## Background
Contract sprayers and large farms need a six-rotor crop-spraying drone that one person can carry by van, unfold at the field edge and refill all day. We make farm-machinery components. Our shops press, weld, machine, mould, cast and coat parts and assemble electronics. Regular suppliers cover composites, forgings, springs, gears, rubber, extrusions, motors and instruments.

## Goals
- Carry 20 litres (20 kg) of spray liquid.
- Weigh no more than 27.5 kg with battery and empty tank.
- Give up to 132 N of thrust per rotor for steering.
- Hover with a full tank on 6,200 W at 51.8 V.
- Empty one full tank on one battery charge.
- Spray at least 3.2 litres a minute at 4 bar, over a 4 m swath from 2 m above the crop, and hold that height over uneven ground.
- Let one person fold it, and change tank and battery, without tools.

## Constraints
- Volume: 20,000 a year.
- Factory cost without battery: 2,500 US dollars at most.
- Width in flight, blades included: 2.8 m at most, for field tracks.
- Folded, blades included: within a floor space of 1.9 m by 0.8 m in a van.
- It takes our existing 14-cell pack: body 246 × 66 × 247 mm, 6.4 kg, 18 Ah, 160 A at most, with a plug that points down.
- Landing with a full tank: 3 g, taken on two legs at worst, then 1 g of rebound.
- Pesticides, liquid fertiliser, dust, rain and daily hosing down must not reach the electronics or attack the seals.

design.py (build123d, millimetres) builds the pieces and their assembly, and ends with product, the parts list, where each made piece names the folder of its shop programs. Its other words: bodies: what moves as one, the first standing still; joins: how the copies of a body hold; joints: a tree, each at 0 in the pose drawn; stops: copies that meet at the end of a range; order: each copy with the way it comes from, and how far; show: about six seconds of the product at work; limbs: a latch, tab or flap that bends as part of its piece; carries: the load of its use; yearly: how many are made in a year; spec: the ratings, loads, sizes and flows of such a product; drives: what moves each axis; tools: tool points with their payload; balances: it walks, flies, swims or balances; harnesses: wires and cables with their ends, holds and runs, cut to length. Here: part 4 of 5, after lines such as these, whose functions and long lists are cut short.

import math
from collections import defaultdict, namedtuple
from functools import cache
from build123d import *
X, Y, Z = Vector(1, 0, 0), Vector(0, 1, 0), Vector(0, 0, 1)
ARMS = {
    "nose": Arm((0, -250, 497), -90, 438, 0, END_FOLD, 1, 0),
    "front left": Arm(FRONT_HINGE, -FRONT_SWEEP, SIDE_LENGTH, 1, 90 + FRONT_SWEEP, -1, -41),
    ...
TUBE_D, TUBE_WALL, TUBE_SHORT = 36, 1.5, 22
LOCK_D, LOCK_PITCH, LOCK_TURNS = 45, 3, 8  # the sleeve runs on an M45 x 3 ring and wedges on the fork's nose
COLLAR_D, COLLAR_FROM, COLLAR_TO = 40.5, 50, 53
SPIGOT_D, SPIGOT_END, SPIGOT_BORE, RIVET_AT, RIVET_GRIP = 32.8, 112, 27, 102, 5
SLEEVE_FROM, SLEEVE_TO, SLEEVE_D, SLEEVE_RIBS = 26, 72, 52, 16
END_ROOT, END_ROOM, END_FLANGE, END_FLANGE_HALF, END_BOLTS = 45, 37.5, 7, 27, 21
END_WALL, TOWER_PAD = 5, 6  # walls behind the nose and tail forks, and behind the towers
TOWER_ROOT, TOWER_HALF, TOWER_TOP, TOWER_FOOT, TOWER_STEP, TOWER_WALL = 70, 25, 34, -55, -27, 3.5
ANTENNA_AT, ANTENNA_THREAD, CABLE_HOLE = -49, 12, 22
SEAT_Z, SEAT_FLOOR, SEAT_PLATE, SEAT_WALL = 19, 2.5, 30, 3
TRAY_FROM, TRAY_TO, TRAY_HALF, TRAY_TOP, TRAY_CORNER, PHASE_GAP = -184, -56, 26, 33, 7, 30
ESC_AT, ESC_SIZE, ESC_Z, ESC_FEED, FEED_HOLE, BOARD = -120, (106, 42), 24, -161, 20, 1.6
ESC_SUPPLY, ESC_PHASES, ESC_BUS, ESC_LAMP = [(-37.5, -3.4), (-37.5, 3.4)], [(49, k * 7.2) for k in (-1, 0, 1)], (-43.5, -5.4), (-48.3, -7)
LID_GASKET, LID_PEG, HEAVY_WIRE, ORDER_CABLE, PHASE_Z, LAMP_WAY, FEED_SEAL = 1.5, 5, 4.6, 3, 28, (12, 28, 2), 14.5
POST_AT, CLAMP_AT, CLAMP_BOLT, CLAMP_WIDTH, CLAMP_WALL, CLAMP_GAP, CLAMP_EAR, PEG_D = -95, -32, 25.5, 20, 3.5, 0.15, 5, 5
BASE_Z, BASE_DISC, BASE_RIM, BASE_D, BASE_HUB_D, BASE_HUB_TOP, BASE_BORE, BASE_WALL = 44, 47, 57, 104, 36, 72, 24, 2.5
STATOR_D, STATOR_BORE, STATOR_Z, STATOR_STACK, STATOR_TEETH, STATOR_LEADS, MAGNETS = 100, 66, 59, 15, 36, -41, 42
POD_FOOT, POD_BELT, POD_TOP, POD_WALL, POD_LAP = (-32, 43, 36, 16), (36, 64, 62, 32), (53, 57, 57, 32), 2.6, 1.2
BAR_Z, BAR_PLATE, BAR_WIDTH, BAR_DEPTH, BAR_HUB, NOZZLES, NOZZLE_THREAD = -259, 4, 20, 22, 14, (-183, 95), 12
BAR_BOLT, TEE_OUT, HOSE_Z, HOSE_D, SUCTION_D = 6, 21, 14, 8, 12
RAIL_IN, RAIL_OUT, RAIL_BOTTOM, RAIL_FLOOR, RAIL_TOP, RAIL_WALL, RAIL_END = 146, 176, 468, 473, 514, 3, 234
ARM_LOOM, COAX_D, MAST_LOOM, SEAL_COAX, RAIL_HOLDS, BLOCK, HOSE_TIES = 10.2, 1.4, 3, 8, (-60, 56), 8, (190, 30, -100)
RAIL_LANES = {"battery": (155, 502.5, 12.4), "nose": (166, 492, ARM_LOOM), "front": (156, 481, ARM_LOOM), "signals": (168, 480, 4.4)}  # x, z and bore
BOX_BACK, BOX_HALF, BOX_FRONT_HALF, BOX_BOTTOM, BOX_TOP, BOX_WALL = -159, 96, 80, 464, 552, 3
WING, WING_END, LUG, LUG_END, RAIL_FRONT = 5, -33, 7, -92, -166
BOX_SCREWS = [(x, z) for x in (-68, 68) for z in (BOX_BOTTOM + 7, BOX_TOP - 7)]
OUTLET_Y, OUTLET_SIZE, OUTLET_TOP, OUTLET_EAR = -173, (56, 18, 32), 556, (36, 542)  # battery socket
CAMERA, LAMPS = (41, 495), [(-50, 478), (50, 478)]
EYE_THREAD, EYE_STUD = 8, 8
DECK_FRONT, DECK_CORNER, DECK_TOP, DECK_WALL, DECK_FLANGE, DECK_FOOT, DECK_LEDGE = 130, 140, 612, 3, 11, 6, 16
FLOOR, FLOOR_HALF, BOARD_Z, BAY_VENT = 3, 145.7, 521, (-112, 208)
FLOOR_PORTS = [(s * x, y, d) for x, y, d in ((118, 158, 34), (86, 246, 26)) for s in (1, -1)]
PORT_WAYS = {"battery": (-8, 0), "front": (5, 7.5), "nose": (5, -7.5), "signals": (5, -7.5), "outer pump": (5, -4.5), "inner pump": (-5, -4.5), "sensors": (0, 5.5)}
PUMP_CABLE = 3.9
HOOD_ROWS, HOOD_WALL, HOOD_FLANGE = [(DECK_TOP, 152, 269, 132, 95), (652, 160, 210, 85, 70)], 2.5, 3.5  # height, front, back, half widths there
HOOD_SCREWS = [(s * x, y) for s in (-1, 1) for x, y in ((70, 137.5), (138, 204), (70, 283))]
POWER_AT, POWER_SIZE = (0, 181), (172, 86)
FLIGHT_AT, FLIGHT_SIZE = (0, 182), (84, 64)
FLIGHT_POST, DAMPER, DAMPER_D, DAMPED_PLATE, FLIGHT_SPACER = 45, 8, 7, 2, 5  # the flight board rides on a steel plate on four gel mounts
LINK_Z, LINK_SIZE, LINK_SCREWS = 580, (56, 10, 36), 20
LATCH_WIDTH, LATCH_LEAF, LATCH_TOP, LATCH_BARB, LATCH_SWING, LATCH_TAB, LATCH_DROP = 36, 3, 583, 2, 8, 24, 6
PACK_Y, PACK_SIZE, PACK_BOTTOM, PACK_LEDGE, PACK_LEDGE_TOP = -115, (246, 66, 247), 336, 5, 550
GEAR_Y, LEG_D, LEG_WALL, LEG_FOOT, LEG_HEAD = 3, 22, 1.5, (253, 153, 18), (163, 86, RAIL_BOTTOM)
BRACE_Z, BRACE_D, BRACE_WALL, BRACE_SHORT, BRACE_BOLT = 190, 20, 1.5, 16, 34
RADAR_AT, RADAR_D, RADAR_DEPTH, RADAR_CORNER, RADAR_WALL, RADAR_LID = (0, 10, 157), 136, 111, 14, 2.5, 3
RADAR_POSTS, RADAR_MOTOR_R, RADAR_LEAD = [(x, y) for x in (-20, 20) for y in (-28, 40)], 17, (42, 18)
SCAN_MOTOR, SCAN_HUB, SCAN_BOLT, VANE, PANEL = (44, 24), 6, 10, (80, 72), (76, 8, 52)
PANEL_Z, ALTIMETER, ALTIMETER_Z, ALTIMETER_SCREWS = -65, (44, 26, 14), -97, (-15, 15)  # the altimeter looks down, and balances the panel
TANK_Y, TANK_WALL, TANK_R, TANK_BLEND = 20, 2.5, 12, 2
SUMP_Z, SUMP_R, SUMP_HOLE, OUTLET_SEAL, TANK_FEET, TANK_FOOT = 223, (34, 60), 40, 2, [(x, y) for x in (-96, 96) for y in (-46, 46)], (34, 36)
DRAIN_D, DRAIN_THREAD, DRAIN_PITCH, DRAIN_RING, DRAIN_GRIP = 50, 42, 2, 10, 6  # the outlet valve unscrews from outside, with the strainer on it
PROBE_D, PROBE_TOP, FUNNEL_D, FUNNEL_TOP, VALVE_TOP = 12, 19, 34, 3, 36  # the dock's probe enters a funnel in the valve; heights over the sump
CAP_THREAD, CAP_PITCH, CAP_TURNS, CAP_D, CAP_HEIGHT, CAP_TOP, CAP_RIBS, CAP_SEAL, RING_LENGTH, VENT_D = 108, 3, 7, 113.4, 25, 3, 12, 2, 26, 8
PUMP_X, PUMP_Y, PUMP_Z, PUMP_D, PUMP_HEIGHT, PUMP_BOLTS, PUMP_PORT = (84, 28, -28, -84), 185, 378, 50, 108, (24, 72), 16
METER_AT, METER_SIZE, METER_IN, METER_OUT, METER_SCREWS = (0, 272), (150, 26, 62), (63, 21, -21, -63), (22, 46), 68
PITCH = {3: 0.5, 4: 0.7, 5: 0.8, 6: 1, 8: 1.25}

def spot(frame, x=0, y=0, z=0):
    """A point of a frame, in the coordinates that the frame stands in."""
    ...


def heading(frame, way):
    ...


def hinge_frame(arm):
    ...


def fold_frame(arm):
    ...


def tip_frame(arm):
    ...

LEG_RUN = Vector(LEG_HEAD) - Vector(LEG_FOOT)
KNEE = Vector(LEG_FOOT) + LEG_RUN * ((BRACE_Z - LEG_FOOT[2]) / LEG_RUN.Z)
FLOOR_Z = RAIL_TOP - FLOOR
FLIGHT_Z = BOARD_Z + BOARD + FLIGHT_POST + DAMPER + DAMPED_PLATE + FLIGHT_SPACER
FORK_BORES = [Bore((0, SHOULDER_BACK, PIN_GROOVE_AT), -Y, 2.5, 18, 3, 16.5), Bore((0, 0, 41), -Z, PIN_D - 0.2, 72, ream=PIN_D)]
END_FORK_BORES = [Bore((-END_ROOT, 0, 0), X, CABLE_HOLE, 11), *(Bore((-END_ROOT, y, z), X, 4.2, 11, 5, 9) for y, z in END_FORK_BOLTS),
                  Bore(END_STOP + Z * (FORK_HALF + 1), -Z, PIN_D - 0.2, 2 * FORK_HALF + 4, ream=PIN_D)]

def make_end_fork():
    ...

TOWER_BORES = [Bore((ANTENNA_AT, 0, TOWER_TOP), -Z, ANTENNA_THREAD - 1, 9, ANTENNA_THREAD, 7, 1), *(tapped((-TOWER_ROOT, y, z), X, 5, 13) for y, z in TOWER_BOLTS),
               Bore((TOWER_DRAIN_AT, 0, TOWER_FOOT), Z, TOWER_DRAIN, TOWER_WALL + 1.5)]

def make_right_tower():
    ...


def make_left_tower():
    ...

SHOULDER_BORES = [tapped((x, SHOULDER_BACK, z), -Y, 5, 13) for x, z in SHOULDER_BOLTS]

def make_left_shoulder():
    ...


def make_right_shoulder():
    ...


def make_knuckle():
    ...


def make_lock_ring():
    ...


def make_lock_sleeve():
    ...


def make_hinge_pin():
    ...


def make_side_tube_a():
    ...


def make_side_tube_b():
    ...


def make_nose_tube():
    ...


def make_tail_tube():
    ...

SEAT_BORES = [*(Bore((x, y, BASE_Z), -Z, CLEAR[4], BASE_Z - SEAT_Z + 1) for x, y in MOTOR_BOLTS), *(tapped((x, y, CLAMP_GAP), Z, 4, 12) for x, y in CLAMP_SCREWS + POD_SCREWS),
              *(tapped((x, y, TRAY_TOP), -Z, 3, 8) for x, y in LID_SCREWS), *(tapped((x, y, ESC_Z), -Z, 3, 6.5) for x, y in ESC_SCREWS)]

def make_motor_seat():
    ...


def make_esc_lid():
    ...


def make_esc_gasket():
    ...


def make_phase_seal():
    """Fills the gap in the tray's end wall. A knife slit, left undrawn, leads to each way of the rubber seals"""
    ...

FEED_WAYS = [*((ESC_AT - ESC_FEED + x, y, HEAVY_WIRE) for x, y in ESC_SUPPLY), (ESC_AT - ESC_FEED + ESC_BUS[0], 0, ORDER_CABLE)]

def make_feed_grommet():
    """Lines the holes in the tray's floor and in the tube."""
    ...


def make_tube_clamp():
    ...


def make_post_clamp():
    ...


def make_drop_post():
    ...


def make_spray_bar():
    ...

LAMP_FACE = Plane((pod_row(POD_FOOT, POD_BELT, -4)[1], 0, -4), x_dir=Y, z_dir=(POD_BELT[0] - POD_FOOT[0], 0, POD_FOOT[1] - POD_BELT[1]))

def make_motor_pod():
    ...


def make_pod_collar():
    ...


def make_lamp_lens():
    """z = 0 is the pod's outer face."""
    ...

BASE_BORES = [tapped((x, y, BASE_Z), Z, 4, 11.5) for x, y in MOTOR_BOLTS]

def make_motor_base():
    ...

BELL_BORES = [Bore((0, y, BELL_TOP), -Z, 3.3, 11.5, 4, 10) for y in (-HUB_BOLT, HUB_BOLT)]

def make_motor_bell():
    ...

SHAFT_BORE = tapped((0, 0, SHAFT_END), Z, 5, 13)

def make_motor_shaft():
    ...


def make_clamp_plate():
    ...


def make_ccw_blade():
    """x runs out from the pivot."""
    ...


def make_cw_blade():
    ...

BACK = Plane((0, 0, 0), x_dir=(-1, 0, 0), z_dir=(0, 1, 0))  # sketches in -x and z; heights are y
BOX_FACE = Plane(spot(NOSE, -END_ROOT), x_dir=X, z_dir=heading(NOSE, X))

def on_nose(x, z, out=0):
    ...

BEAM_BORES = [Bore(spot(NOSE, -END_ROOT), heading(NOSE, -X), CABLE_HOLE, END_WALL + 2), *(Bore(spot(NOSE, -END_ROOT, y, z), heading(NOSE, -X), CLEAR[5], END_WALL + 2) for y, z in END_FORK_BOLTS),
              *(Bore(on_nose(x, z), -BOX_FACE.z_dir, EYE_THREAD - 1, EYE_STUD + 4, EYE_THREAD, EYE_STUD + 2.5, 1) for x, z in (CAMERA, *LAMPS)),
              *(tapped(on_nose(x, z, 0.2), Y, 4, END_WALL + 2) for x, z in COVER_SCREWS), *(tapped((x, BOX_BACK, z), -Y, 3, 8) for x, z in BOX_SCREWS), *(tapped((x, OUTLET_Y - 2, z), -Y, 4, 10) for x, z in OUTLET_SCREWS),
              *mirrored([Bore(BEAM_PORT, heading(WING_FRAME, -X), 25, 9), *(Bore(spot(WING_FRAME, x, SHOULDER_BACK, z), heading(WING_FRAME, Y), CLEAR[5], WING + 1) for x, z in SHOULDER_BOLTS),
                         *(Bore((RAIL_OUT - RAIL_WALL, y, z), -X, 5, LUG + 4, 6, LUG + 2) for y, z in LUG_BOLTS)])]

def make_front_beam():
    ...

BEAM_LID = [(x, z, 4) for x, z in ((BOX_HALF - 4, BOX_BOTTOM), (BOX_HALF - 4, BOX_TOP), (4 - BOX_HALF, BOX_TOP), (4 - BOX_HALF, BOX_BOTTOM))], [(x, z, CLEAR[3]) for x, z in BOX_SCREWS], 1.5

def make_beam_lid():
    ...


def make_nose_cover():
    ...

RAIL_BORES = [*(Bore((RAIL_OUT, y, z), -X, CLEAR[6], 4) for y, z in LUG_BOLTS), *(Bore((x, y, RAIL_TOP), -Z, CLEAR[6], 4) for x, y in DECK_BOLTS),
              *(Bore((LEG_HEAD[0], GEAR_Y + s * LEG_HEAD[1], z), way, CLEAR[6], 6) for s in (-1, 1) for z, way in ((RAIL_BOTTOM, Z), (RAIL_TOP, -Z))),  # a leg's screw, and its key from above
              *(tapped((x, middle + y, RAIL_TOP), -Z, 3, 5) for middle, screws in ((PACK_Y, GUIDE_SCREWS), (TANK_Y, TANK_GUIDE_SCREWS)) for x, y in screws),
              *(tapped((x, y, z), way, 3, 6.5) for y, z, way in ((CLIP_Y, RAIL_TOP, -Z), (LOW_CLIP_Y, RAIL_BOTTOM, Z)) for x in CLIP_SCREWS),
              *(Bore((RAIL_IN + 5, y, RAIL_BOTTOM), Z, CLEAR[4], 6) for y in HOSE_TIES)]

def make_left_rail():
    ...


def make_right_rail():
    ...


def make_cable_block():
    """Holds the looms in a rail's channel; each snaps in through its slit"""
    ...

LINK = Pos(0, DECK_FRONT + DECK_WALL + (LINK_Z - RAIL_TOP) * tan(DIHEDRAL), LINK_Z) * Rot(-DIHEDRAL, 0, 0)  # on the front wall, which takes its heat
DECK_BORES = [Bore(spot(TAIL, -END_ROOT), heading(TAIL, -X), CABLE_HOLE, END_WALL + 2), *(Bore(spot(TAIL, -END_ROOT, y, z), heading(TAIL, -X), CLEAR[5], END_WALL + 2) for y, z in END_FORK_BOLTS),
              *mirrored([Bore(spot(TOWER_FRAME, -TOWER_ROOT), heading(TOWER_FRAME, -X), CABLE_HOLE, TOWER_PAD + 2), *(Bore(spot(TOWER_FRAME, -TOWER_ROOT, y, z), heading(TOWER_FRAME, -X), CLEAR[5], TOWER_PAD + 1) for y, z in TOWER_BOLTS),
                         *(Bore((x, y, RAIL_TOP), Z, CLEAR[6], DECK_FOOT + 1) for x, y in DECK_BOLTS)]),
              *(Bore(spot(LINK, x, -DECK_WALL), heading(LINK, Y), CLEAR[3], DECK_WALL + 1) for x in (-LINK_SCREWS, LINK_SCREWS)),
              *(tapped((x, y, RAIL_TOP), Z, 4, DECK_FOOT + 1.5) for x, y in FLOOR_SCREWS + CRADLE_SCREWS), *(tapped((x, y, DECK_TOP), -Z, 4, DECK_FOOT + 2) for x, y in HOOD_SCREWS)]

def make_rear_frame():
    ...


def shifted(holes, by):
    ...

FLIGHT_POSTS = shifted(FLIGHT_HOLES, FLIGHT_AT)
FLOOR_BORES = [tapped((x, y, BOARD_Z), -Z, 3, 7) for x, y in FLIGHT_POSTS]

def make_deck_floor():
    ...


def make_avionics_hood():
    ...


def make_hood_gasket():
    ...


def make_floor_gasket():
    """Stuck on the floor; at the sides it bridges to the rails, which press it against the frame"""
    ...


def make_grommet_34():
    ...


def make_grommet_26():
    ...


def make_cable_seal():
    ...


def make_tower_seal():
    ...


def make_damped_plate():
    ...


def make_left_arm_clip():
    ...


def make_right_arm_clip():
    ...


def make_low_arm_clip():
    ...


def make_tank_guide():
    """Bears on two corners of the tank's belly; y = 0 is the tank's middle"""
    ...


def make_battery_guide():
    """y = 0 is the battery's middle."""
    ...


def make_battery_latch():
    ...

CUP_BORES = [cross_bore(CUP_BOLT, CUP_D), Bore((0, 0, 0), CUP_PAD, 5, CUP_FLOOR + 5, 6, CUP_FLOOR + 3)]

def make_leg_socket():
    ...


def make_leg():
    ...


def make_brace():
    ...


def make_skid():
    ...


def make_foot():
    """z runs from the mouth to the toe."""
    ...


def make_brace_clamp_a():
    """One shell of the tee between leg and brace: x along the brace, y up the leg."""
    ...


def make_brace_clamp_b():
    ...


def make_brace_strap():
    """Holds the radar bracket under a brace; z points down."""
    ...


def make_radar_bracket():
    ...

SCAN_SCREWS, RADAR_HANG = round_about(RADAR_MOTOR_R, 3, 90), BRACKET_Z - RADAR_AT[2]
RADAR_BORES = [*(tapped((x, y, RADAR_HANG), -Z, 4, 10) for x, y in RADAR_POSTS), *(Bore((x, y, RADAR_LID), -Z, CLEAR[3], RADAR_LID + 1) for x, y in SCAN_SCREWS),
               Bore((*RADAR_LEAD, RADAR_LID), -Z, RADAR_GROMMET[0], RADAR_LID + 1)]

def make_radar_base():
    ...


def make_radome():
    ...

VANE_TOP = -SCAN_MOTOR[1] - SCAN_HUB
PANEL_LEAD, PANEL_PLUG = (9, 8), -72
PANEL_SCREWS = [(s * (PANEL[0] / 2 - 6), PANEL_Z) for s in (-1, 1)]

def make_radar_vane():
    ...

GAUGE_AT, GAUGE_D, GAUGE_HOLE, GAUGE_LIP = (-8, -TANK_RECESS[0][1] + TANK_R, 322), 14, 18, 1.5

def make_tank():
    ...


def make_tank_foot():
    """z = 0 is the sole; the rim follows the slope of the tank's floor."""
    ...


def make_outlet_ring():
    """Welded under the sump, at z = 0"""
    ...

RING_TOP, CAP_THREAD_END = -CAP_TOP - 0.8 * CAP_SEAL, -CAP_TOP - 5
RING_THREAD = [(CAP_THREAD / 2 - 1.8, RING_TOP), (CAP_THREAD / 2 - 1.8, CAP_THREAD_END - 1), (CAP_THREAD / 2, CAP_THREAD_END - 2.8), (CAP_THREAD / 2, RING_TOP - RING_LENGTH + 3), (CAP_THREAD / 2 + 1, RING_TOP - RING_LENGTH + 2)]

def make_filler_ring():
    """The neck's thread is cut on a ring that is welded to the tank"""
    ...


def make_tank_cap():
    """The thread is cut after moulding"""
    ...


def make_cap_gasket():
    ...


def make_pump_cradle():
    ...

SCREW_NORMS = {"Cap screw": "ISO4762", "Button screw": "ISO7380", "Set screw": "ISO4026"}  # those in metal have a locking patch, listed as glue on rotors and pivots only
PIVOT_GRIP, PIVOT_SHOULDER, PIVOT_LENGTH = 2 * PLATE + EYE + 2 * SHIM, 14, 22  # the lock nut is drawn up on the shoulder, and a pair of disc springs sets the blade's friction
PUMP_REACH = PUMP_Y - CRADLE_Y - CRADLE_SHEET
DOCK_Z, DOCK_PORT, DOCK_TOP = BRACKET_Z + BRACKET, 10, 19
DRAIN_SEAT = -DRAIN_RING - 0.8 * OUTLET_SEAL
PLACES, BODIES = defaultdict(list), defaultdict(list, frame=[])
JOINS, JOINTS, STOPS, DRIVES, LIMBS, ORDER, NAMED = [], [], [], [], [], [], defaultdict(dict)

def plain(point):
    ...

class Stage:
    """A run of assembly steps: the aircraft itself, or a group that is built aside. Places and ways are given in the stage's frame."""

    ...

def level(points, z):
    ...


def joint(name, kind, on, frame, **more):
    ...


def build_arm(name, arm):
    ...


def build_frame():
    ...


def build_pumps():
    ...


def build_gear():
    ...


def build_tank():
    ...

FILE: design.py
def build_aircraft():
    craft = Stage(None)
    build_frame()
    build_pumps()
    build_gear()
    for name, arm in ARMS.items():
        build_arm(name, arm)
    for name, arm in ARMS.items():
        if not name.startswith("front"):
            wall, (piece, x) = "Front beam-1" if name == "nose" else "Rear frame-1", ("Tower seal", -TOWER_ROOT - TOWER_PAD) if arm.side else ("Cable seal", -END_ROOT - END_WALL)
            NAMED[name].update({"seal at": x + 2, "seal": Stage(None, frame=hinge_frame(arm)).put(piece, Pos(x, 0, 0) * Rot(0, -90, 0), path=[X * -(60 if name == "nose" else 26), Z * 110], press=wall)})
    for (x, y, d), piece in zip(FLOOR_PORTS, ("Grommet 34", "Grommet 34 B", "Grommet 26", "Grommet 26")):
        NAMED["frame"]["port", d, math.copysign(1, x)] = craft.put(piece, Pos(x, y, RAIL_TOP), path=[Z * 40, Vector(math.copysign(80, x) - x, 200 - y, 0), Z * 100], press="Deck floor-1")
    top = BOARD_Z + BOARD + FLIGHT_POST
    craft.fasten("Gel mount", level(FLIGHT_POSTS, top))
    craft.put("Damped plate", Pos(*FLIGHT_AT, top + DAMPER))
    craft.fasten("Board spacer", level(FLIGHT_POSTS, FLIGHT_Z - FLIGHT_SPACER))
    craft.put("Flight board", Pos(*FLIGHT_AT, FLIGHT_Z))
    craft.fasten("Button screw M3x5", level(FLIGHT_POSTS, FLIGHT_Z + BOARD))
    for s, rail in ((1, "Left rail-1"), (-1, "Right rail-1")):
        for y in RAIL_HOLDS:
            NAMED["frame"]["block", s, y] = craft.put("Cable block", Pos(0, y, 0) * Rot(0, 0, 90 - 90 * s), X * -s, glue=rail)
    craft.put("Hood gasket", Pos(0, 0, DECK_TOP), glue="Rear frame-1")
    craft.put("Avionics hood", path=[Z * 10, Y * -100, Z * 60])
    craft.fasten("Button screw M4x10", level(HOOD_SCREWS, DECK_TOP + HOOD_FLANGE), travel=15)
    craft.put("Beam lid", BACK.offset(BOX_BACK).location, Y)
    craft.fasten("Button screw M3x8", [(x, BOX_BACK + BEAM_LID[2], z) for x, z in BOX_SCREWS], Y)
    build_tank()
    craft.put("Battery", Pos(0, PACK_Y, PACK_BOTTOM), travel=260, body="battery")
    joint("battery", "slide", "frame", Pos(0, PACK_Y, RAIL_TOP), range=[0, 260], comes_out=True, holds_by="hand", after={"latch": LATCH_SWING})  # let go, it drops onto its seat and the latch catches


build_aircraft()


# ---------------------------------------------------------------- wiring

PACK_VOLTS, ROTOR_AMPS = 51.8, 20
# Sockets, in each board's own coordinates
BATTERY_STUDS = [(net, (s * 72, y)) for s in (1, -1) for net, y in (("VBAT", -14), ("GND", -32))]
ARM_PLUGS = {"nose": ((52, -18), (46, -4)), "front left": ((76, 8), (65.5, 2.5)), "rear left": ((60, 30), (70.5, 22)), "tail": ((0, 30), (-11, 37)), "rear right": ((-60, 30), (-70.5, 22)), "front right": ((-76, 8), (-65.5, 2.5))}
POWER_PLUGS = {"spray": (32, 37.5), "flight": (-42, 38), "rotors": (-20, 21), "nose": (-53, -18), "link": (20, -37)}
SPRAY_PLUGS = {1: (54, -8), 2: (40, -8), 3: (-41, -8), 4: (-55, -8), "supply": (18, -18), "radar": (42, 14), "meter": (-42, 14)}
FLIGHT_PLUGS = {"flight": (-20, 27), "rotors": (5, 27), "antenna": (37, -14), "compass": (37, 3)}
SPRAY_LINK = "VPUMP GND CANH CANL"
FLIGHT_LINK = "+12V GND CANH CANL SENSE LAMP_ON LINK_TX LINK_RX"
ROTOR_LINK = "RCANH RCANL GND " + " ".join(f"PWM{k + 1}" for k in range(len(ARMS)))
RADIO_LINK = "+12V GND +5V USB_DM USB_DP LINK_TX LINK_RX"
NOSE_LINK = "+12VB LAMP +12VB LAMP +5V USB_DM USB_DP GND CANH CANL"
RADAR_LINK = "+12VB GND CANH CANL +3V3 GND LEVEL"
METER_LINK = "+12V GND METER_TX METER_RX"


def pump_link(k):
    return f"PUMP{k} GND PWM{k} TACH{k}"


# Rails. 51.8 V, 120 A in hover and 160 A at most, from the battery (its own switch, fuse and pre-charge cut all drives), on two pairs of AWG8 to the power board.
#   The 46 A and 132 N of one rotor are for steering; the flight controller holds the six together to the pack's 160 A.
#   51.8 V, 5 A fused, to the spray board. 12 V from a converter on each of the power, spray (1 A) and motor boards (0.4 A); head lamps and radar have one each of their own (+12VB).
# Rotors: one motor board each (20 A, 46 A peak), fed through a 50 A fuse, an XT60 socket and an AWG12 pair; three AWG12 phases; the rotor's angle is worked out from the phase currents.
#   Each takes its throttle on a pulse line of its own. A CAN bus for the rotors alone (250 kbit/s, terminated at its star point) reports back and stands in; both run in a screened cable.
# Pumps: a 2 A fuse, a speed and a tachometer line each, from the spray board. Flow meter, level sensor, radar, scanner and altimeter: spray board. The last three and the battery share a second CAN bus.
# Camera: 5 V and USB from the link unit, which has both aerials and a serial line to the flight board. Head lamps: power board. RTK antennas and their compasses: flight board.
# The contacts inside the battery's plug and the tank's coupling close their circuits undrawn
HARNESSES = []
ARM_TAILS = (67, 67, 60)
CUTS = {  # free lengths, from one end or hold to the next
    "left battery": (45, 41, 137, 117, 265), "right battery": (36, 32, 137, 117, 265), "signals": (135, 140, 116.3, 235, 55, 150, 135, 80), "flight link": (120,), "rotors link": (126,), "radio link": (52,), "spray link": (65,),
    "pump hose": (82,), "pump 1": (85, 80), "pump 4": (80, 80), "pump": (100, 105), "flow meter": (80, 64), "radar": (85, 230, 158, 90, 62, 65, 80, 30, 80), "scanner panel": (29, 34, 37), "level sensor": (135,),
    "nose arm": (69, 100, 76, 140, 117, 330, 300, *ARM_TAILS), "front arm": (80, 115, 45, 145, 117, 680, *ARM_TAILS), "rear arm": (78, 90, 48, 548, *ARM_TAILS), "tail arm": (74, 96, 41, 208, *ARM_TAILS),
    "phase": (41,), "lamp": (142, 40, 90), "antenna": (75, 78, 60, 35), "aerial": (140, 770),
    "suction": (225,), "front hose": (115, 162, 132, 315, 143, 135, 295), "rear hose": (360, 143, 133, 370), "inner nozzle": (147,), "outer nozzle": (62,),
}
COLOURS = {"GND": "black", "CANH": "yellow", "CANL": "green", "RCANH": "yellow", "RCANL": "green", "USB_DM": "white", "USB_DP": "green", "LAMP": "black"}
POWER, FLIGHT = Pos(*POWER_AT, BOARD_Z + BOARD), Pos(*FLIGHT_AT, FLIGHT_Z + BOARD)


def conductors(nets, amps, first=1):
    """Net, pin at each end, colour and current."""
    rows = []
    for k, net in enumerate(nets.split()):
        supply = net[0] in "+V" or net.startswith("PUMP")
        colour = COLOURS.get(net, "red" if supply else ("blue", "grey", "violet")[k % 3])
        rows.append([net, str(first + k), str(k + 1), colour, amps if supply or colour == "black" or len(net) == 1 else 0.05])
    return rows


class Harness:
    """Places and ways are given in the harness's frame, for the left side; side -1 mirrors them in the axis named."""

    def __init__(self, name, after, frame=Location(), side=1, axis=X):
        self.data = {"name": name, "after": after, "ends": {}, "holds": {}, "runs": [], "wires": [], "cables": []}
        self.lengths = iter(next((cuts for kind, cuts in CUTS.items() if set(kind.split()) <= set(name.split())), ()))
        self.use(frame, side, axis)
        HARNESSES.append(self.data)

    def use(self, frame=Location(), side=1, axis=X):
        self.frame, self.flip = frame, lambda p: Vector(p) + axis * (side - 1) * Vector(p).dot(axis)

    def at(self, *point):
        return plain(spot(self.frame, *self.flip(point)))

    def way(self, way):
        return plain(heading(self.frame, self.flip(way).normalized()))

    def socket(self, name, board, number, **more):
        self.data["ends"][name] = {"board": board, "ref": f"J{number}", **{word: self.way(value) if word in ("out", "exit", "row") else value for word, value in more.items()}}
        return name

    def end(self, name, on, by, at, out, **more):
        self.data["ends"][name] = {"on": on, "by": by, "at": self.at(*at), "out": self.way(out), **more}
        return name

    def hold(self, at, along, **how):
        name = f"h{len(self.data['holds']) + 1}"
        self.data["holds"][name] = {**how, "at": self.at(*at), "along": self.way(along)}
        return name

    def run(self, *stations, **more):
        via = [item for station in stations[:-1] for item in ((station, next(self.lengths, 0)) if isinstance(station, str) else (station,))]
        self.data["runs"].append({"via": [*via, stations[-1]], **more})

    def wires(self, start, end, nets, size, amps, first=1):
        for net, pin, other, colour, load in conductors(nets, amps, first):
            self.data["wires"].append([net, f"{start}.{pin}", f"{end}.{other}", f"{size} {colour}", load])

    def cable(self, kind, d, *stations, **more):
        self.run(*stations)
        self.data["cables"].append({"kind": kind, "d": d, "from": stations[0], "to": stations[-1], **more})


def through_floor(loom, hand, way):
    """A hold in one of the floor's grommets."""
    x, y, d = FLOOR_PORTS[0 if way in RAIL_LANES else 2]
    return loom.hold((*shifted([PORT_WAYS[way]], (x, y))[0], FLOOR_Z - 0.5 if way == "battery" else RAIL_TOP - FLOOR / 2), -Z, by=NAMED["frame"]["port", d, hand])


def along_rail(loom, hand, lane):
    """Down through the floor's grommet and forward inside a rail, past the beam's lug."""
    (x, z, _), (u, v) = RAIL_LANES[lane], shifted([PORT_WAYS[lane]], FLOOR_PORTS[0])[0]
    holds = [loom.hold((x, y, z), -Y, by=NAMED["frame"]["block", hand, y]) for y in RAIL_HOLDS[::-1]]
    dip = max(z - 10, RAIL_FLOOR + 9)  # clear of the lower flange's edge
    return [through_floor(loom, hand, lane), loom.at(u + 5, v - 9, dip), loom.at(x - 14, 120, dip), loom.at(x - 2, 90, z), *holds, loom.at(min(x, 159), LUG_END, z)]


def wire_arm(k, name, arm):
    named, hand, tip = NAMED[name], -1 if "right" in name else 1, tip_frame(arm)
    loom = Harness(f"{name} arm", f"@{name} arm", side=hand)
    (x, y), (u, v) = (shifted([(abs(x), y)], POWER_AT)[0] for x, y in ARM_PLUGS[name])
    kind = name.split()[0]
    at, along = {"nose": ((96, 158, 578), X), "front": ((116, 170, 556), (1, -0.5, -2)), "rear": ((108, 186, 580), (1, -0.7, 0)), "tail": ((0, 249, 560), (0, 1, -0.9))}[kind]
    fork = loom.hold(at, along)
    loom.run(loom.socket("power", "Power board-1", 5 + k, keyed="numbered label"), loom.at(x + (at[0] - x) / 3, y + (at[1] - y) / 3, 578), fork)
    loom.run(loom.socket("bus", "Power board-1", 11 + k, keyed="numbered label"), loom.at(u, v, 560), loom.at((u + at[0]) / 2, (v + at[1]) / 2, 584), fork)
    way = []
    if kind == "front":
        way = [*along_rail(loom, hand, kind), loom.at(153, -160, 484), loom.at(162, -196, 474)]
    if kind == "nose":
        way = [*along_rail(loom, hand, kind), loom.at(157, -165, 495), loom.at(143, -200, 500), loom.at(112, -196, 506), loom.at(88, -184, 506), loom.at(45, -168, 500), loom.at(12, -173, 496)]
    loom.use(fold_frame(arm))
    if "seal" in named:
        way.append(loom.hold((named["seal at"], 0, 0), X, by=named["seal"]))
    way += [loom.at(-22, 5, 0), loom.at(0, 11, 0), loom.at(26, 5, 0), loom.at(SPIGOT_END, 0, 0)]  # the slack of a folded arm goes into its tube
    loom.use(tip)
    split = loom.hold((ESC_FEED - 36, 0, -9), X)
    loom.run(fork, *way, split, cover="braid")
    for number, (end, (x, y, _)) in enumerate(zip(("GND", "VBAT", "orders"), FEED_WAYS), 1):
        loom.run(split, loom.at(ESC_FEED + x - 7, y, -4), loom.at(ESC_FEED + x, y, FEED_SEAL - 3), loom.socket(end, named["esc"], number, out=-Z, after=named["esc"]))
    for pin, net in enumerate(("GND", "VBAT"), 1):
        loom.data["wires"].append([net if pin == 1 else f"VARM{k + 1}>{net}", f"power.{pin}", f"{net}.1", "AWG12 silicone " + COLOURS.get(net, "red"), ROTOR_AMPS])
    cores = [[net, str(pin), str(pin), colour, 0.05] for pin, (net, colour) in enumerate((("RCANH>CANH", "yellow"), ("RCANL>CANL", "green"), (f"PWM{k + 1}>PWM", "white"), ("GND>SGND", "black")), 1)]
    loom.data["cables"].append({"kind": "4x0.08 screened twisted flex cable", "d": ORDER_CABLE, "from": "bus", "to": "orders", "cores": cores})

    for number, (phase, (_, y)) in enumerate(zip("UVW", ESC_PHASES), 4):
        loom = Harness(f"{name} phase {phase}", named["phase seal"], tip)
        loom.run(loom.socket("esc", named["esc"], number, out=X), loom.at(TRAY_TO - 2, y, PHASE_Z), loom.end("motor", named["stator"], "lead", (STATOR_LEADS, y, BASE_DISC), -Z))
        loom.wires("esc", "motor", phase, "AWG12 silicone", 25)

    loom, (y, z, _) = Harness(f"{name} lamp", f"@{name} pod", tip), LAMP_WAY
    back, lane = LAMP_FACE.offset(-POD_WALL * LAMP_FACE.z_dir.X - 5.5), -ESC_SIZE[1] / 2
    loom.run(loom.socket("esc", named["esc"], 7), loom.at(-164, -15, 34), loom.at(-156, lane, 32), loom.at(-128, lane, 32), loom.at(-96, y, 33), loom.hold((TRAY_TO - 2, y, z), X, by=named["phase seal"]),
             loom.hold((-20, 8, SEAT_Z + SEAT_FLOOR + 1.2), X, by="glue", on=named["seat"], after=named["seat"]), loom.at(28, 5, 24), loom.at(28, 0, 8), loom.end("lamp", named["lamp"], "lead", back.origin, -back.z_dir))
    loom.wires("esc", "lamp", "+12V LAMP", "AWG26", 0.1)


def wire_aerials(name, arm):
    named, hand = NAMED[name], -arm.side
    loom, k = Harness(f"{name} antenna", "Flight board-1", FLIGHT, hand), 1 if hand > 0 else 2
    (x, y), (u, v) = FLIGHT_PLUGS["antenna"], FLIGHT_PLUGS["compass"]
    fork = loom.hold((x + 62, -12, 12), X)
    loom.run(loom.socket("board", "Flight board-1", 1 + 2 * k, exit=-Y), loom.at(x + 22, y - 14, 8), fork)
    loom.run(loom.socket("compass", "Flight board-1", 2 + 2 * k), loom.at(u + 14, v - 3, 20), fork, cover="twisted")
    loom.use(hinge_frame(arm), arm.side, Y)
    loom.run(fork, loom.hold((named["seal at"], 0, SEAL_COAX), X, by=named["seal"]), loom.end("antenna", named["antenna"], "lead", (ANTENNA_AT, 0, TOWER_TOP - 8), -Z))
    loom.data["cables"].append({"kind": "coax", "d": COAX_D, "from": "board", "to": "antenna"})
    loom.wires("compass", "antenna", f"VMAG{k} SCL{k} SDA{k} GND", "AWG28", 0.05)

    loom, x = Harness(f"{name} aerial", f"@{name} pod", LINK, hand), LINK_SIZE[0] / 2  # drawn through the tube on a cord as the pod goes on
    way = [loom.end("link", "Link unit-1", "U.FL", (x - 5, LINK_SIZE[1] / 2, -LINK_SIZE[2] / 2), -Z, exit=loom.way(X)), loom.at(x + 40, 6, -12), loom.at(x + 78, 26, -11)]
    loom.use(hinge_frame(arm), arm.side, Y)
    way += [loom.hold((named["seal at"], 0, -SEAL_COAX), X, by=named["seal"]), loom.at(-25, 3, -7), loom.at(0, 9, -7), loom.at(30, 2, -6), loom.at(SPIGOT_END, 0, -SEAL_COAX)]
    loom.use(tip_frame(arm))
    loom.cable("coax", COAX_D, *way, loom.at(ESC_FEED, 9, -10), loom.at(-30, 0, -6), loom.end("aerial", named["aerial"], "lead", (0, 0, POD_FOOT[0] + 9), Z))


def wire_frame():
    for hand, name in ((1, "left"), (-1, "right")):
        loom = Harness(f"{name} battery leads", "@rear frame", side=hand)
        fork, *way = along_rail(loom, hand, "battery")
        for k, (net, _) in enumerate(BATTERY_STUDS[:2]):
            loom.run(loom.socket(net, "Power board-1", 2 + k - hand, by="ring M5", out=X), fork)  # the stud's nut is left undrawn
            loom.data["wires"].append([net, f"{net}.1", f"socket.{k + 1}", "AWG8 silicone " + COLOURS.get(net, "red"), 3 * ROTOR_AMPS])
        loom.run(fork, *way, loom.at(146, -165, 504), loom.at(134, -198, 513), loom.at(110, -194, 517), loom.at(88, -183, 516),
                 loom.end("socket", "Battery socket-1", "lead", (OUTLET_SIZE[0] / 2, OUTLET_Y, OUTLET_TOP - 27), X, row=[0, 1, 0], pitch=8))

    loom = Harness("nose signals", "@rear frame", side=-1)
    fork = loom.hold((74, -176, 503), (-1, 0.3, -0.2))
    loom.run(loom.socket("board", "Power board-1", 19, keyed="label"), loom.at(62, 161, 556), loom.at(112, 154, 556), *along_rail(loom, -1, "signals"), loom.at(160, -165, 494), loom.at(143, -200, 499), loom.at(112, -196, 505), fork, cover="braid")
    loom.use()
    eyes = [*zip(NAMED["frame"]["lamps"], LAMPS, (1, 3), ["+12VB LAMP"] * 2), (NAMED["frame"]["camera"], CAMERA, 5, "+5V USB_DM USB_DP GND")]
    for copy, (x, z), first, nets in eyes:
        loom.run(fork, loom.at(x - 12, -178, z - 6 * (x > 0)), loom.end(copy, copy, f"PicoBlade {len(nets.split())}", on_nose(x, z, -EYE_STUD), -BOX_FACE.z_dir), cover="twisted")
        loom.wires("board", copy, nets, "AWG26", 0.2, first)
    loom.run(fork, loom.at(-25, -168, 506), loom.end("battery", "Battery socket-1", "lead", (-12, OUTLET_Y, OUTLET_TOP - OUTLET_SIZE[2]), -Z), cover="twisted")
    loom.wires("board", "battery", "CANH CANL", "AWG26", 0, 9)

    for k, (name, nets) in enumerate((("flight", FLIGHT_LINK), ("rotors", ROTOR_LINK))):
        loom, (x, y), u = Harness(f"{name} link", "Flight board-1", POWER), POWER_PLUGS[name], FLIGHT_PLUGS[name][0]
        loom.run(loom.socket("power", "Power board-1", 18 + 2 * k), loom.at(x, y + 10, 35), loom.at((x + u) / 2, 52, 65), loom.at(u, 41, 84), loom.socket("flight", "Flight board-1", 1 + k), cover="twisted")
        loom.wires("power", "flight", nets, "AWG28", 0.3)
    loom = Harness("radio link", "@deck", LINK)
    loom.run(loom.socket("power", "Power board-1", 21), loom.end("link", "Link unit-1", "lead", (-12, LINK_SIZE[1] / 2, -LINK_SIZE[2] / 2), -Z), cover="twisted")
    loom.wires("power", "link", RADIO_LINK, "AWG26", 0.5)
    loom = Harness("spray link", "@deck", POWER)
    loom.run(loom.socket("power", "Power board-1", 17), loom.at(31, 47, 42), loom.socket("spray", "Spray board-1", 5), cover="twisted")
    loom.wires("power", "spray", SPRAY_LINK, "AWG20 silicone", 3.5)

    for k, x in enumerate(PUMP_X, 1):
        loom, outer = Harness(f"pump {k}", "@pumps", side=math.copysign(1, x)), k in (1, 4)
        port, x = through_floor(loom, math.copysign(1, x), "outer pump" if outer else "inner pump"), abs(x)
        loom.cable("4x0.14 cable", PUMP_CABLE, loom.socket("board", "Spray board-1", k, keyed="numbered label"), loom.at(*((73, 248, 552) if outer else (60, 238, 560))), port, loom.at((x + 2 * FLOOR_PORTS[2][0]) / 3, 224, 494), loom.at(x, PUMP_Y + 22, 503),
                   loom.end("pump", f"Pump-{k}", "lead", (x, PUMP_Y + 10, PUMP_Z + PUMP_HEIGHT), Z), cores=conductors(pump_link(k), 0.8))
    loom = Harness("flow meter", "@pumps", side=-1)
    loom.cable("4x0.14 cable", PUMP_CABLE, loom.socket("board", "Spray board-1", 7), loom.at(66, 266, 545), through_floor(loom, -1, "sensors"), loom.at(76, 243, 484),
               loom.end("meter", "Flow meter-1", "lead", (56, METER_AT[1] - METER_SIZE[1] / 2, FLOOR_Z - 32), -Y), cores=conductors(METER_LINK, 0.1))

    loom, up = Harness("radar and tank", "Brace strap-2"), LEG_RUN.normalized()
    on_leg = lambda z: Vector(LEG_FOOT) + LEG_RUN * ((z - LEG_FOOT[2]) / LEG_RUN.Z) + Vector(-LEG_D / 2 - 2.6, GEAR_Y, 0)
    beside = GEAR_Y + KNEE.Y - BRACE_D / 2 - 2.4
    ties = [*(loom.hold(on_leg(z), -up, tie=NAMED["frame"]["leg", 1, 1]) for z in (400, 250)), *(loom.hold((x, beside, BRACE_Z), -X, tie=NAMED["frame"]["brace", 1]) for x in (150, 90))]
    fork = loom.hold((46, 80, BRACE_Z + 4), -Y)
    loom.run(loom.socket("board", "Spray board-1", 6), loom.at(66, 266, 547), through_floor(loom, 1, "sensors"), loom.at(106, 232, 478), loom.at(140, 160, 455), *ties, fork, cover="sleeve")
    loom.run(fork, loom.at(*Vector(RADAR_AT) + Vector(*RADAR_LEAD, 18)), loom.hold(Vector(RADAR_AT) + Vector(*RADAR_LEAD, RADAR_LID / 2), -Z, by="Grommet 10-1"),
             loom.end("radar", "Scan motor-1", "JST GH 4", Vector(RADAR_AT) + Vector(20.2, 8.7, -15), (42, 18, 0), after="Scan motor-1", fitted_in_place=True), cover="sleeve")
    loom.run(fork, loom.at(38, TANK_Y + 8, DOCK_Z + 16), loom.end("dock", "Tank dock-1", "lead", (17, TANK_Y, DOCK_Z + 14), X), cover="sleeve")
    loom.wires("board", "radar", "+12VB GND CANH CANL", "AWG26", 0.9)
    loom.wires("board", "dock", "+3V3 GND LEVEL", "AWG26", 0.1, 5)
    loom = Harness("scanner panel", "Radar panel-1", Pos(RADAR_AT))
    fork = loom.hold((8, 24, PANEL_PLUG + 20), (0, 0.3, -1))
    loom.run(loom.end("rotor", "Scan rotor-1", "lead", (*PANEL_LEAD, VANE_TOP), -Z), fork, cover="twisted")
    loom.run(fork, loom.end("panel", "Radar panel-1", "JST GH 4", (0, -1.6, PANEL_PLUG), Y), cover="twisted")
    loom.run(fork, loom.end("altimeter", "Radar altimeter-1", "JST GH 4", (14, 22, ALTIMETER_Z + ALTIMETER[2] / 2), Z, keyed="either way round"), cover="twisted")
    for first, end, amps in ((1, "panel", 0.5), (5, "altimeter", 0.1)):
        loom.wires("rotor", end, "+12VB GND CANH CANL", "AWG26", amps, first)
    loom, (x, y, z) = Harness("level sensor", "Level sensor-1", Pos(0, TANK_Y, 0)), GAUGE_AT
    loom.cable("3x0.14 cable", 3.5, loom.end("sensor", "Level sensor-1", "lead", (x, y - 4, z - 22), (0, -1, -1)), loom.at(x, y - 18, 255), loom.at(x, y - 4, 216),
               loom.end("plug", "Outlet valve-1", "M5 3", (0, -DRAIN_D / 2, SUMP_Z + DRAIN_SEAT - DRAIN_GRIP / 2), -Y), cores=conductors("+3V3 GND LEVEL", 0.1))


def lay_hoses():
    hose = Harness("suction hose", "Brace strap-2")
    hose.cable("black hose", SUCTION_D, hose.end("dock", "Tank dock-1", "fitting", (0, TANK_Y + 30, DOCK_Z + DOCK_PORT), Y), hose.at(0, 125, 218), hose.at(0, 176, 268),
               hose.end("manifold", "Manifold-1", "fitting", (0, PUMP_Y, PUMP_Z - 48), -Z))
    for k, (x, inlet) in enumerate(zip(PUMP_X, METER_IN), 1):
        hose = Harness(f"pump hose {k}", "@pumps")
        hose.cable("black hose", HOSE_D, hose.end("pump", f"Pump-{k}", "fitting", (x, PUMP_Y + PUMP_D / 2 + 10, PUMP_Z + PUMP_PORT), Y),
                   hose.end("meter", "Flow meter-1", "fitting", (inlet, METER_AT[1], FLOOR_Z - METER_SIZE[2] - 10), -Z))
    for name, arm in ARMS.items():
        if not arm.side:
            continue
        named, front, hand, off = NAMED[name], name.startswith("front"), math.copysign(1, arm.hinge[0]), (TUBE_D + HOSE_D) / 2 + 0.2
        hose, rail = Harness(f"{name} hose", f"@{name} arm", side=hand), "Left rail-1" if hand > 0 else "Right rail-1"
        way = [hose.end("meter", "Flow meter-1", "fitting", (METER_SIZE[0] / 2 + 10, METER_AT[1], FLOOR_Z - METER_OUT[front]), X)]
        way += [hose.hold((RAIL_IN - HOSE_D / 2 - 0.2, y, RAIL_BOTTOM), -Y, tie=rail) for y in HOSE_TIES if front]
        hose.use(hinge_frame(arm), arm.side, Y)
        ties = [Vector(x, 0, -off).rotate(Axis.X, -turn if front else -90) for x, turn in ((150, 0), (290, 20), (420, 75))]  # the last keeps the hose out of the arm's clip
        way += [hose.at(0, 22, -46) if front else hose.at(10, -18, -58), *(hose.hold(at, X, tie=named["tube"]) for at in ties)]
        hose.use(tip_frame(arm), arm.side, Y)
        way += [hose.at(POST_AT + x, -y, z) for x, y, z in (((-62, 21, -62), (-30, 21, -140)) if front else ((-20, 42, -26), (30, 44, -90), (14, 28, -165)))]
        hose.cable("black hose" if front else "yellow hose", HOSE_D, *way, hose.end("tee", named["tee"], "fitting", (POST_AT, -TEE_OUT, BAR_Z + HOSE_Z + 18), Z))
        for nozzle, x, which in zip(named["nozzles"], NOZZLES, ("inner", "outer")):
            hose, s = Harness(f"{name} {which} nozzle", named["tee"], tip_frame(arm) * Pos(POST_AT, 0, BAR_Z + HOSE_Z), arm.side, Y), math.copysign(1, x)
            hose.cable("black hose", 6, hose.end("tee", named["tee"], "fitting", (18 * s, -TEE_OUT, 0), X * s), hose.end("nozzle", nozzle, "fitting", (x - 22 * s, 0, 0), X * -s))


def wire_aircraft():
    wire_frame()
    for k, (name, arm) in enumerate(ARMS.items()):
        wire_arm(k, name, arm)
        if "aerial" in NAMED[name]:
            wire_aerials(name, arm)
    lay_hoses()


wire_aircraft()

# ---------------------------------------------------------------- parts list


def thread(male, d, pitch, start, end):
    return {"male": male, "d": d, "pitch": pitch, "from": plain(start), "to": plain(end)}


def tappings(bores, flip=(1, 1, 1)):
    turn = lambda point: [v * f for v, f in zip(point, flip)]
    return [thread(False, b.tap, b.pitch or PITCH[b.tap], turn(b.at), turn(Vector(b.at) + Vector(b.along) * b.tap_depth)) for b in bores if b.tap]


def bought(name, finish, material, grams=None, threads=(), **more):
    return {"bought": name, "finish": finish, "material": material, **({"grams": grams} if grams else {}), **({"threads": list(threads)} if threads else {}), **more}


CAST, NYLON, ALLOY, SHEET = "aluminium A380", "PA6-GF30", "aluminium 6061-T6", "aluminium 5052-H32"
PAINT, ANODISED, BLACK, STRAW = "#24262c paint", "#24262c anodised", "#1e1f23 plastic", "#dcb468 plastic"
MADE = {
    "Front beam": (CAST, PAINT, tappings(BEAM_BORES)),
    "Left shoulder": (CAST, PAINT, tappings(FORK_BORES + SHOULDER_BORES)),
    "Right shoulder": (CAST, PAINT, tappings(FORK_BORES + SHOULDER_BORES, (1, -1, 1))),
    "Left tower": (CAST, PAINT, tappings(FORK_BORES + TOWER_BORES, (1, -1, 1))),
    "Right tower": (CAST, PAINT, tappings(FORK_BORES + TOWER_BORES)),
    "End fork": (CAST, PAINT, tappings(FORK_BORES + END_FORK_BORES)),
    "Rear frame": (CAST, PAINT, tappings(DECK_BORES)),
    "Left rail": (ALLOY, ANODISED, tappings(RAIL_BORES)),
    "Right rail": (ALLOY, ANODISED, tappings(RAIL_BORES, (-1, 1, 1))),
    "Cable block": ("rubber EPDM", "black rubber"),
    "Beam lid": (SHEET, ANODISED),
    "Nose cover": ("ASA", "#27496b plastic"),
    "Deck floor": ("PA6-GF30 V0", BLACK, tappings(FLOOR_BORES)),
    "Avionics hood": ("ASA", "#263140 plastic"),
    "Hood gasket": ("foam", "black rubber"),
    "Floor gasket": ("foam", "black rubber"),
    "ESC gasket": ("rubber EPDM", "black rubber"),
    **{name: ("rubber EPDM", "black rubber") for name in ("Grommet 26", "Grommet 34", "Grommet 34 B", "Cable seal", "Tower seal", "Feed grommet", "Phase seal")},
    "Damped plate": ("stainless steel 304", "stainless steel"),
    "Left arm clip": ("PA6", BLACK),
    "Right arm clip": ("PA6", BLACK),
    "Low arm clip": ("PA6", BLACK),
    "Tank guide": (NYLON, BLACK),
    "Battery guide": (NYLON, BLACK),
    "Battery latch": ("PA6", BLACK),
    "Knuckle": (CAST, "#9a5a3a paint"),
    "Lock ring": (ALLOY, "#9a5a3a anodised", [thread(True, LOCK_D, LOCK_PITCH, (0, 0, COLLAR_TO), (0, 0, SLEEVE_TO))]),
    "Lock sleeve": (NYLON, BLACK, [thread(False, LOCK_D, LOCK_PITCH, (0, 0, COLLAR_TO), (0, 0, SLEEVE_TO))]),
    "Hinge pin": ("stainless steel 420", "stainless steel"),
    "Side tube A": (ALLOY, ANODISED),
    "Side tube B": (ALLOY, ANODISED),
    "Nose tube": (ALLOY, ANODISED),
    "Tail tube": (ALLOY, ANODISED),
    "Motor seat": (CAST, PAINT, tappings(SEAT_BORES)),
    "ESC lid": (CAST, PAINT),
    "Tube clamp": (NYLON, BLACK),
    "Post clamp": (NYLON, BLACK),
    "Drop post": (ALLOY, ANODISED),
    "Spray bar": (NYLON, BLACK),
    "Motor pod": ("ASA", BLACK),
    "Pod collar": ("ASA", BLACK),
    "Lamp lens": ("PC", "clear"),
    "Motor base": (CAST, PAINT, tappings(BASE_BORES)),
    "Motor bell": (CAST, "#3a3d44 paint", tappings(BELL_BORES)),
    "Motor shaft": ("stainless steel 303", "stainless steel", tappings([SHAFT_BORE])),
    "Clamp plate": (ALLOY, ANODISED),
    "CCW blade": (NYLON, BLACK),
    "CW blade": (NYLON, BLACK),
    "Leg socket": (CAST, PAINT, tappings(CUP_BORES)),
    "Leg": (ALLOY, ANODISED),
    "Brace": (ALLOY, ANODISED),
    "Skid": (ALLOY, ANODISED),
    "Foot": ("rubber EPDM", "black rubber"),
    "Brace clamp A": (NYLON, BLACK),
    "Brace clamp B": (NYLON, BLACK),
    "Brace strap": (NYLON, BLACK),
    "Radar bracket": (SHEET, ANODISED),
    "Radar base": (CAST, PAINT, tappings(RADAR_BORES)),
    "Radome": ("ASA", BLACK),
    "Radar vane": (NYLON, BLACK),
    "Tank": ("HDPE", STRAW),
    "Tank foot": ("HDPE", "#a8905e plastic"),
    "Filler ring": ("HDPE", STRAW, [thread(True, CAP_THREAD, CAP_PITCH, (0, 0, RING_THREAD[2][1]), (0, 0, -CAP_HEIGHT))]),
    "Outlet ring": ("HDPE", BLACK, [thread(False, DRAIN_THREAD, DRAIN_PITCH, (0, 0, -DRAIN_RING), (0, 0, 0))]),
    "Tank cap": ("PP", BLACK, [thread(False, CAP_THREAD, CAP_PITCH, (0, 0, -CAP_HEIGHT), (0, 0, CAP_THREAD_END))]),
    "Cap gasket": ("rubber FKM", "black rubber"),
    "Pump cradle": (SHEET, ANODISED),
    "ESC board": ("FR4", "green"),
    "Power board": ("FR4", "green"),
    "Flight board": ("FR4", "green"),
    "Spray board": ("FR4", "green"),
}
MOTOR_KIT = "frameless brushless outrunner motor 100 x 15, 75 rpm/V, 52 V 2400 W"
PUMP_UNIT = "brushless diaphragm pump motor unit 52 V 40 W, 1.5 L/min 5 bar, IP67, FKM diaphragm and check valves"
SCAN_UNIT = "brushless scanner motor 12 V 4 W with bearings, angle encoder and rotary transformer"
DRY_BREAK = "blind-mate dry-break coupling 12 mm, 10 N to mate, open over 12 mm of travel, with FKM seals and three ring contacts"
STEEL, STAINLESS = "stainless steel", "stainless steel 304"
STANDOFFS = {"Board post": (FLIGHT_POST, 8, 6), "Gel mount": (DAMPER, 5, 3.5, DAMPER_D), "Board spacer": (FLIGHT_SPACER, 5, 4)}  # length, stud, hole's depth

STUDS = {name: [thread(True, 3, 0.5, (0, 0, 0), (0, 0, -stud)), thread(False, 3, 0.5, (0, 0, length), (0, 0, length - depth))] for name, (length, stud, depth, *_) in STANDOFFS.items()}
BOUGHT = {
    **{name: {"bought": f"{norm} {name.split()[-1]}", "finish": "blackened steel", "material": STAINLESS} for name in PLACES for kind, norm in SCREW_NORMS.items() if name.startswith(kind)},
    "Tapping screw": {"bought": "TAPPING 2.9x9.5", "material": STAINLESS},
    "Lock nut M4": {"bought": "ISO10511 M4", "material": STAINLESS},
    "Lock nut M6": {"bought": "ISO7040 M6", "material": STAINLESS},
    "Bearing outer ring": {"bought": "BEARING 6001"},
    "Bearing inner ring": {"bought": "BEARING 6001"},
    "Bearing spacer": bought("spacer sleeve 12 x 16 x 12", STEEL, STAINLESS),
    "Retaining washer": bought("washer ISO 7093, 5.3 x 15", STEEL, STAINLESS),
    "Pivot screw": bought("low-head shoulder screw 8 x 14, M6", STEEL, STAINLESS, threads=[thread(True, 6, 1, (0, 0, -PIVOT_SHOULDER), (0, 0, -PIVOT_LENGTH))]),
    "Blade washer": bought("PTFE friction washer 8 x 24 x 0.5", "white plastic", "PTFE"),
    "Hub spacer": bought("round spacer 4.3 x 10 x 7", PAINT, ALLOY),
    "Blind rivet": bought("blind rivet 4 x 10", PAINT, SHEET, set=True),
    "Hinge bush": bought("flanged bronze-backed PTFE bush 8 x 10 x 5.5", "brass", "phosphor bronze"),
    "Board post": bought("hexagon spacer M3 x 45, male and female", "aluminium", ALLOY, threads=STUDS["Board post"]),
    "Board spacer": bought("hexagon spacer M3 x 5, male and female", "aluminium", ALLOY, threads=STUDS["Board spacer"]),
    "Gel mount": bought("silicone gel vibration mount 7 x 8 with M3 brass ends, 0.5 N/mm", "grey rubber", "silicone", 1.5, STUDS["Gel mount"]),  # 20 Hz under plate and board
    "Pivot disc spring": bought("disc spring washer 8.2 x 16 x 0.4, 0.9 high when free, 145 N", STEEL, "stainless spring steel 301", flexible=True),
    "Bearing wave washer": bought("bearing preload wave spring washer 22 x 27.5 x 0.3, 3 high when free, 40 N", STEEL, "stainless spring steel 301", flexible=True),
    "Link unit": bought("video and control link unit 2.4 and 5.8 GHz, 12 V 5 W, with H.264 encoder and USB camera port", "aluminium", ALLOY, 45, [thread(False, 3, 0.5, (x, 0, 0), (x, 7, 0)) for x in (-LINK_SCREWS, LINK_SCREWS)]),
    "Radar altimeter": bought("radar altimeter module 12 V 1 W, 0.5 to 30 m", BLACK, "ASA", 30, [thread(False, 3, 0.5, (x, 0, 0), (x, 7, 0)) for x in ALTIMETER_SCREWS]),
    "Grommet 10": bought("rubber grommet for a 10 mm hole, bore 3", "black rubber", "rubber EPDM"),
    "Stator": bought(MOTOR_KIT, "copper", "electrical steel M270-35A", 340),
    "Magnet ring": bought(MOTOR_KIT, "#44474e paint", "mild steel S235", 130),
    "Thermal pad": bought("thermal gap pad 44 x 36 x 3, self-adhesive", "grey rubber", "silicone"),
    "Arm lamp": bought("potted LED lamp module 12 V 0.5 W", "white plastic", "PC", 4),
    "Nozzle body": bought("elbow nozzle body with check valve, 6 mm hose", BLACK, "acetal (POM)", 9, [thread(True, NOZZLE_THREAD, 1.5, (0, 0, 0), (0, 0, -BAR_PLATE - 10))]),
    "Nozzle cap": bought("nozzle cap with flat-fan tip 110-01", "#b03a26 plastic", "acetal (POM)", 11, [thread(False, NOZZLE_THREAD, 1.5, (0, 0, 0), (0, 0, 12))]),
    "Hose tee": bought("push-in tee 8-6-6 with an M4 stud", BLACK, "acetal (POM)", 7, [thread(True, 4, 0.7, (0, 0, 0), (0, 0, -BAR_PLATE - 7))]),
    "Satellite antenna": bought("helical RTK antenna with a three-axis compass in its tip, IP67", BLACK, "ASA", 45, [thread(True, ANTENNA_THREAD, 1, (0, 0, 0), (0, 0, -8))]),
    "Rod aerial": bought("rod antenna 2.4 and 5.8 GHz on an SMA bulkhead", BLACK, "ASA", 12, [thread(True, 6.35, 0.7, (0, 0, 0), (0, 0, -9))]),
    "Aerial nut": bought("SMA bulkhead nut 1/4-36", "brass", "brass C360", threads=[thread(False, 6.35, 0.7, (0, 0, 0), (0, 0, 2))]),
    "Camera": bought("bullet camera 5 V 1 W, IP67", BLACK, ALLOY, 25, [thread(True, EYE_THREAD, 1, (0, 0, 0), (0, 0, -EYE_STUD))]),
    "Head lamp": bought("LED spot lamp 12 V 2 W, IP67", "aluminium", ALLOY, 14, [thread(True, EYE_THREAD, 1, (0, 0, 0), (0, 0, -EYE_STUD))]),
    "Battery": bought("lithium battery pack 14S 51.8 V 18 Ah 160 A with switch, fuse, pre-charge, protection and thermistor", "#6f7370 paint", ALLOY, 6400),
    "Battery socket": bought("blade battery socket 60 V 200 A with leads", BLACK, "PA6-GF30 V0", 70),
    "Pump": bought(PUMP_UNIT, BLACK, "PP", 210, [thread(False, 4, 0.7, (0, -PUMP_REACH, z), (0, 12 - PUMP_REACH, z)) for z in PUMP_BOLTS]),
    "Pump rotor": bought(PUMP_UNIT, STEEL, STAINLESS, 70),
    "Manifold": bought("push-in manifold 12 mm, one inlet and four outlets", BLACK, "PP", 55),
    "Flow meter": bought("four-channel electromagnetic flow meter 12 V 1 W", BLACK, "PP", 240, [thread(False, 4, 0.7, (s * METER_SCREWS, 0, 0), (s * METER_SCREWS, 0, -10)) for s in (-1, 1)]),
    "Tank dock": bought("probe of a " + DRY_BREAK, BLACK, "PP-GF30", 30, [thread(False, 4, 0.7, (x, 0, 0), (x, 0, 10)) for x in (-10, 10)]),
    "Outlet valve": bought("screw-in funnel socket of a " + DRY_BREAK, BLACK, "PP", 45, [thread(True, DRAIN_THREAD, DRAIN_PITCH, (0, 0, DRAIN_SEAT), (0, 0, -1)), thread(True, 8, 1.25, (0, 0, VALVE_TOP), (0, 0, VALVE_TOP + 8))]),
    "Strainer": bought("suction strainer sleeve 38 x 42, 50 mesh, M8", BLACK, "PP", 15, [thread(False, 8, 1.25, (0, 0, VALVE_TOP), (0, 0, VALVE_TOP + 8))]),
    "Vent valve": bought("snap-in breather valve 8 mm", "black rubber", "rubber FKM", 2),
    "Bay vent": bought("snap-in membrane vent 8 mm, IP67", "black rubber", "rubber EPDM", 2),
    "Outlet gasket": bought("flat gasket 42 x 49 x 2", "black rubber", "rubber FKM"),
    "Sensor seal": bought("tank grommet for an 18 mm hole", "black rubber", "rubber FKM"),
    "Level sensor": bought("push-in liquid level sensor 3.3 V", BLACK, "PP", 12),
    "Scan motor": bought(SCAN_UNIT, PAINT, ALLOY, 130, [thread(False, 3, 0.5, (x, y, 0), (x, y, -8)) for x, y in SCAN_SCREWS]),
    "Scan rotor": bought(SCAN_UNIT, "aluminium", ALLOY, 45, [thread(False, 3, 0.5, (0, s * SCAN_BOLT, VANE_TOP), (0, s * SCAN_BOLT, -SCAN_MOTOR[1])) for s in (-1, 1)]),
    "Radar panel": bought("24 GHz radar module 12 V 6 W", "#c9b27a plastic", "FR4", 110, [thread(False, 3, 0.5, (x, 0, 0), (x, -7, 0)) for x, _ in PANEL_SCREWS]),
}
PIECES = {**{name: {"folder": name.lower().replace(" ", "_"), "material": material, "finish": finish, **({"threads": more[0]} if more else {})} for name, (material, finish, *more) in MADE.items()}, **BOUGHT}


def copies(name, piece):
    return [place * piece for place in PLACES[name]]


if __name__ == "__main__":
    assembly = Compound(children=[
        *copies("Front beam", make_front_beam()),  # Front beam
        *copies("Left shoulder", make_left_shoulder()),  # Left shoulder
        *copies("Right shoulder", make_right_shoulder()),  # Right shoulder
        *copies("Left tower", make_left_tower()),  # Left tower
        *copies("Right tower", make_right_tower()),  # Right tower
        *copies("End fork", make_end_fork()),  # End fork
        *copies("Rear frame", make_rear_frame()),  # Rear frame
        *copies("Left rail", make_left_rail()),  # Left rail
        *copies("Right rail", make_right_rail()),  # Right rail
        *copies("Cable block", make_cable_block()),  # Cable block
        *copies("Beam lid", make_beam_lid()),  # Beam lid
        *copies("Nose cover", make_nose_cover()),  # Nose cover
        *copies("Deck floor", make_deck_floor()),  # Deck floor
        *copies("Avionics hood", make_avionics_hood()),  # Avionics hood
        *copies("Hood gasket", make_hood_gasket()),  # Hood gasket
        *copies("Left arm clip", make_left_arm_clip()),  # Left arm clip
        *copies("Right arm clip", make_right_arm_clip()),  # Right arm clip
        *copies("Low arm clip", make_low_arm_clip()),  # Low arm clip
        *copies("Tank guide", make_tank_guide()),  # Tank guide
        *copies("Battery guide", make_battery_guide()),  # Battery guide
        *copies("Battery latch", make_battery_latch()),  # Battery latch
        *copies("Knuckle", make_knuckle()),  # Knuckle
        *copies("Lock ring", make_lock_ring()),  # Lock ring
        *copies("Lock sleeve", make_lock_sleeve()),  # Lock sleeve
        *copies("Hinge pin", make_hinge_pin()),  # Hinge pin
        *copies("Side tube A", make_side_tube_a()),  # Side tube A
        *copies("Side tube B", make_side_tube_b()),  # Side tube B
        *copies("Nose tube", make_nose_tube()),  # Nose tube
        *copies("Tail tube", make_tail_tube()),  # Tail tube
        *copies("Motor seat", make_motor_seat()),  # Motor seat
        *copies("ESC lid", make_esc_lid()),  # ESC lid
        *copies("Tube clamp", make_tube_clamp()),  # Tube clamp
        *copies("Post clamp", make_post_clamp()),  # Post clamp
        *copies("Drop post", make_drop_post()),  # Drop post
        *copies("Spray bar", make_spray_bar()),  # Spray bar
        *copies("Motor pod", make_motor_pod()),  # Motor pod
        *copies("Pod collar", make_pod_collar()),  # Pod collar
        *copies("Lamp lens", make_lamp_lens()),  # Lamp lens
        *copies("Motor base", make_motor_base()),  # Motor base
        *copies("Motor bell", make_motor_bell()),  # Motor bell
        *copies("Motor shaft", make_motor_shaft()),  # Motor shaft
        *copies("Clamp plate", make_clamp_plate()),  # Clamp plate
        *copies("CCW blade", make_ccw_blade()),  # CCW blade
        *copies("CW blade", make_cw_blade()),  # CW blade
        *copies("Leg socket", make_leg_socket()),  # Leg socket
        *copies("Leg", make_leg()),  # Leg
        *copies("Brace", make_brace()),  # Brace
        *copies("Skid", make_skid()),  # Skid
        *copies("Foot", make_foot()),  # Foot
        *copies("Brace clamp A", make_brace_clamp_a()),  # Brace clamp A
        *copies("Brace clamp B", make_brace_clamp_b()),  # Brace clamp B
        *copies("Brace strap", make_brace_strap()),  # Brace strap
        *copies("Radar bracket", make_radar_bracket()),  # Radar bracket
        *copies("Radar base", make_radar_base()),  # Radar base
        *copies("Radome", make_radome()),  # Radome
        *copies("Radar vane", make_radar_vane()),  # Radar vane
        *copies("Tank", make_tank()),  # Tank
        *copies("Tank foot", make_tank_foot()),  # Tank foot
        *copies("Filler ring", make_filler_ring()),  # Filler ring
        *copies("Tank cap", make_tank_cap()),  # Tank cap
        *copies("Cap gasket", make_cap_gasket()),  # Cap gasket
        *copies("Pump cradle", make_pump_cradle()),  # Pump cradle
        *copies("Outlet ring", make_outlet_ring()),  # Outlet ring
        *copies("Damped plate", make_damped_plate()),  # Damped plate
        *copies("Floor gasket", make_floor_gasket()),  # Floor gasket
        *copies("ESC gasket", make_esc_gasket()),  # ESC gasket
        *copies("Phase seal", make_phase_seal()),  # Phase seal
        *copies("Feed grommet", make_feed_grommet()),  # Feed grommet
        *copies("Cable seal", make_cable_seal()),  # Cable seal
        *copies("Tower seal", make_tower_seal()),  # Tower seal
        *copies("Grommet 26", make_grommet_26()),  # Grommet 26
        *copies("Grommet 34", make_grommet_34()),  # Grommet 34
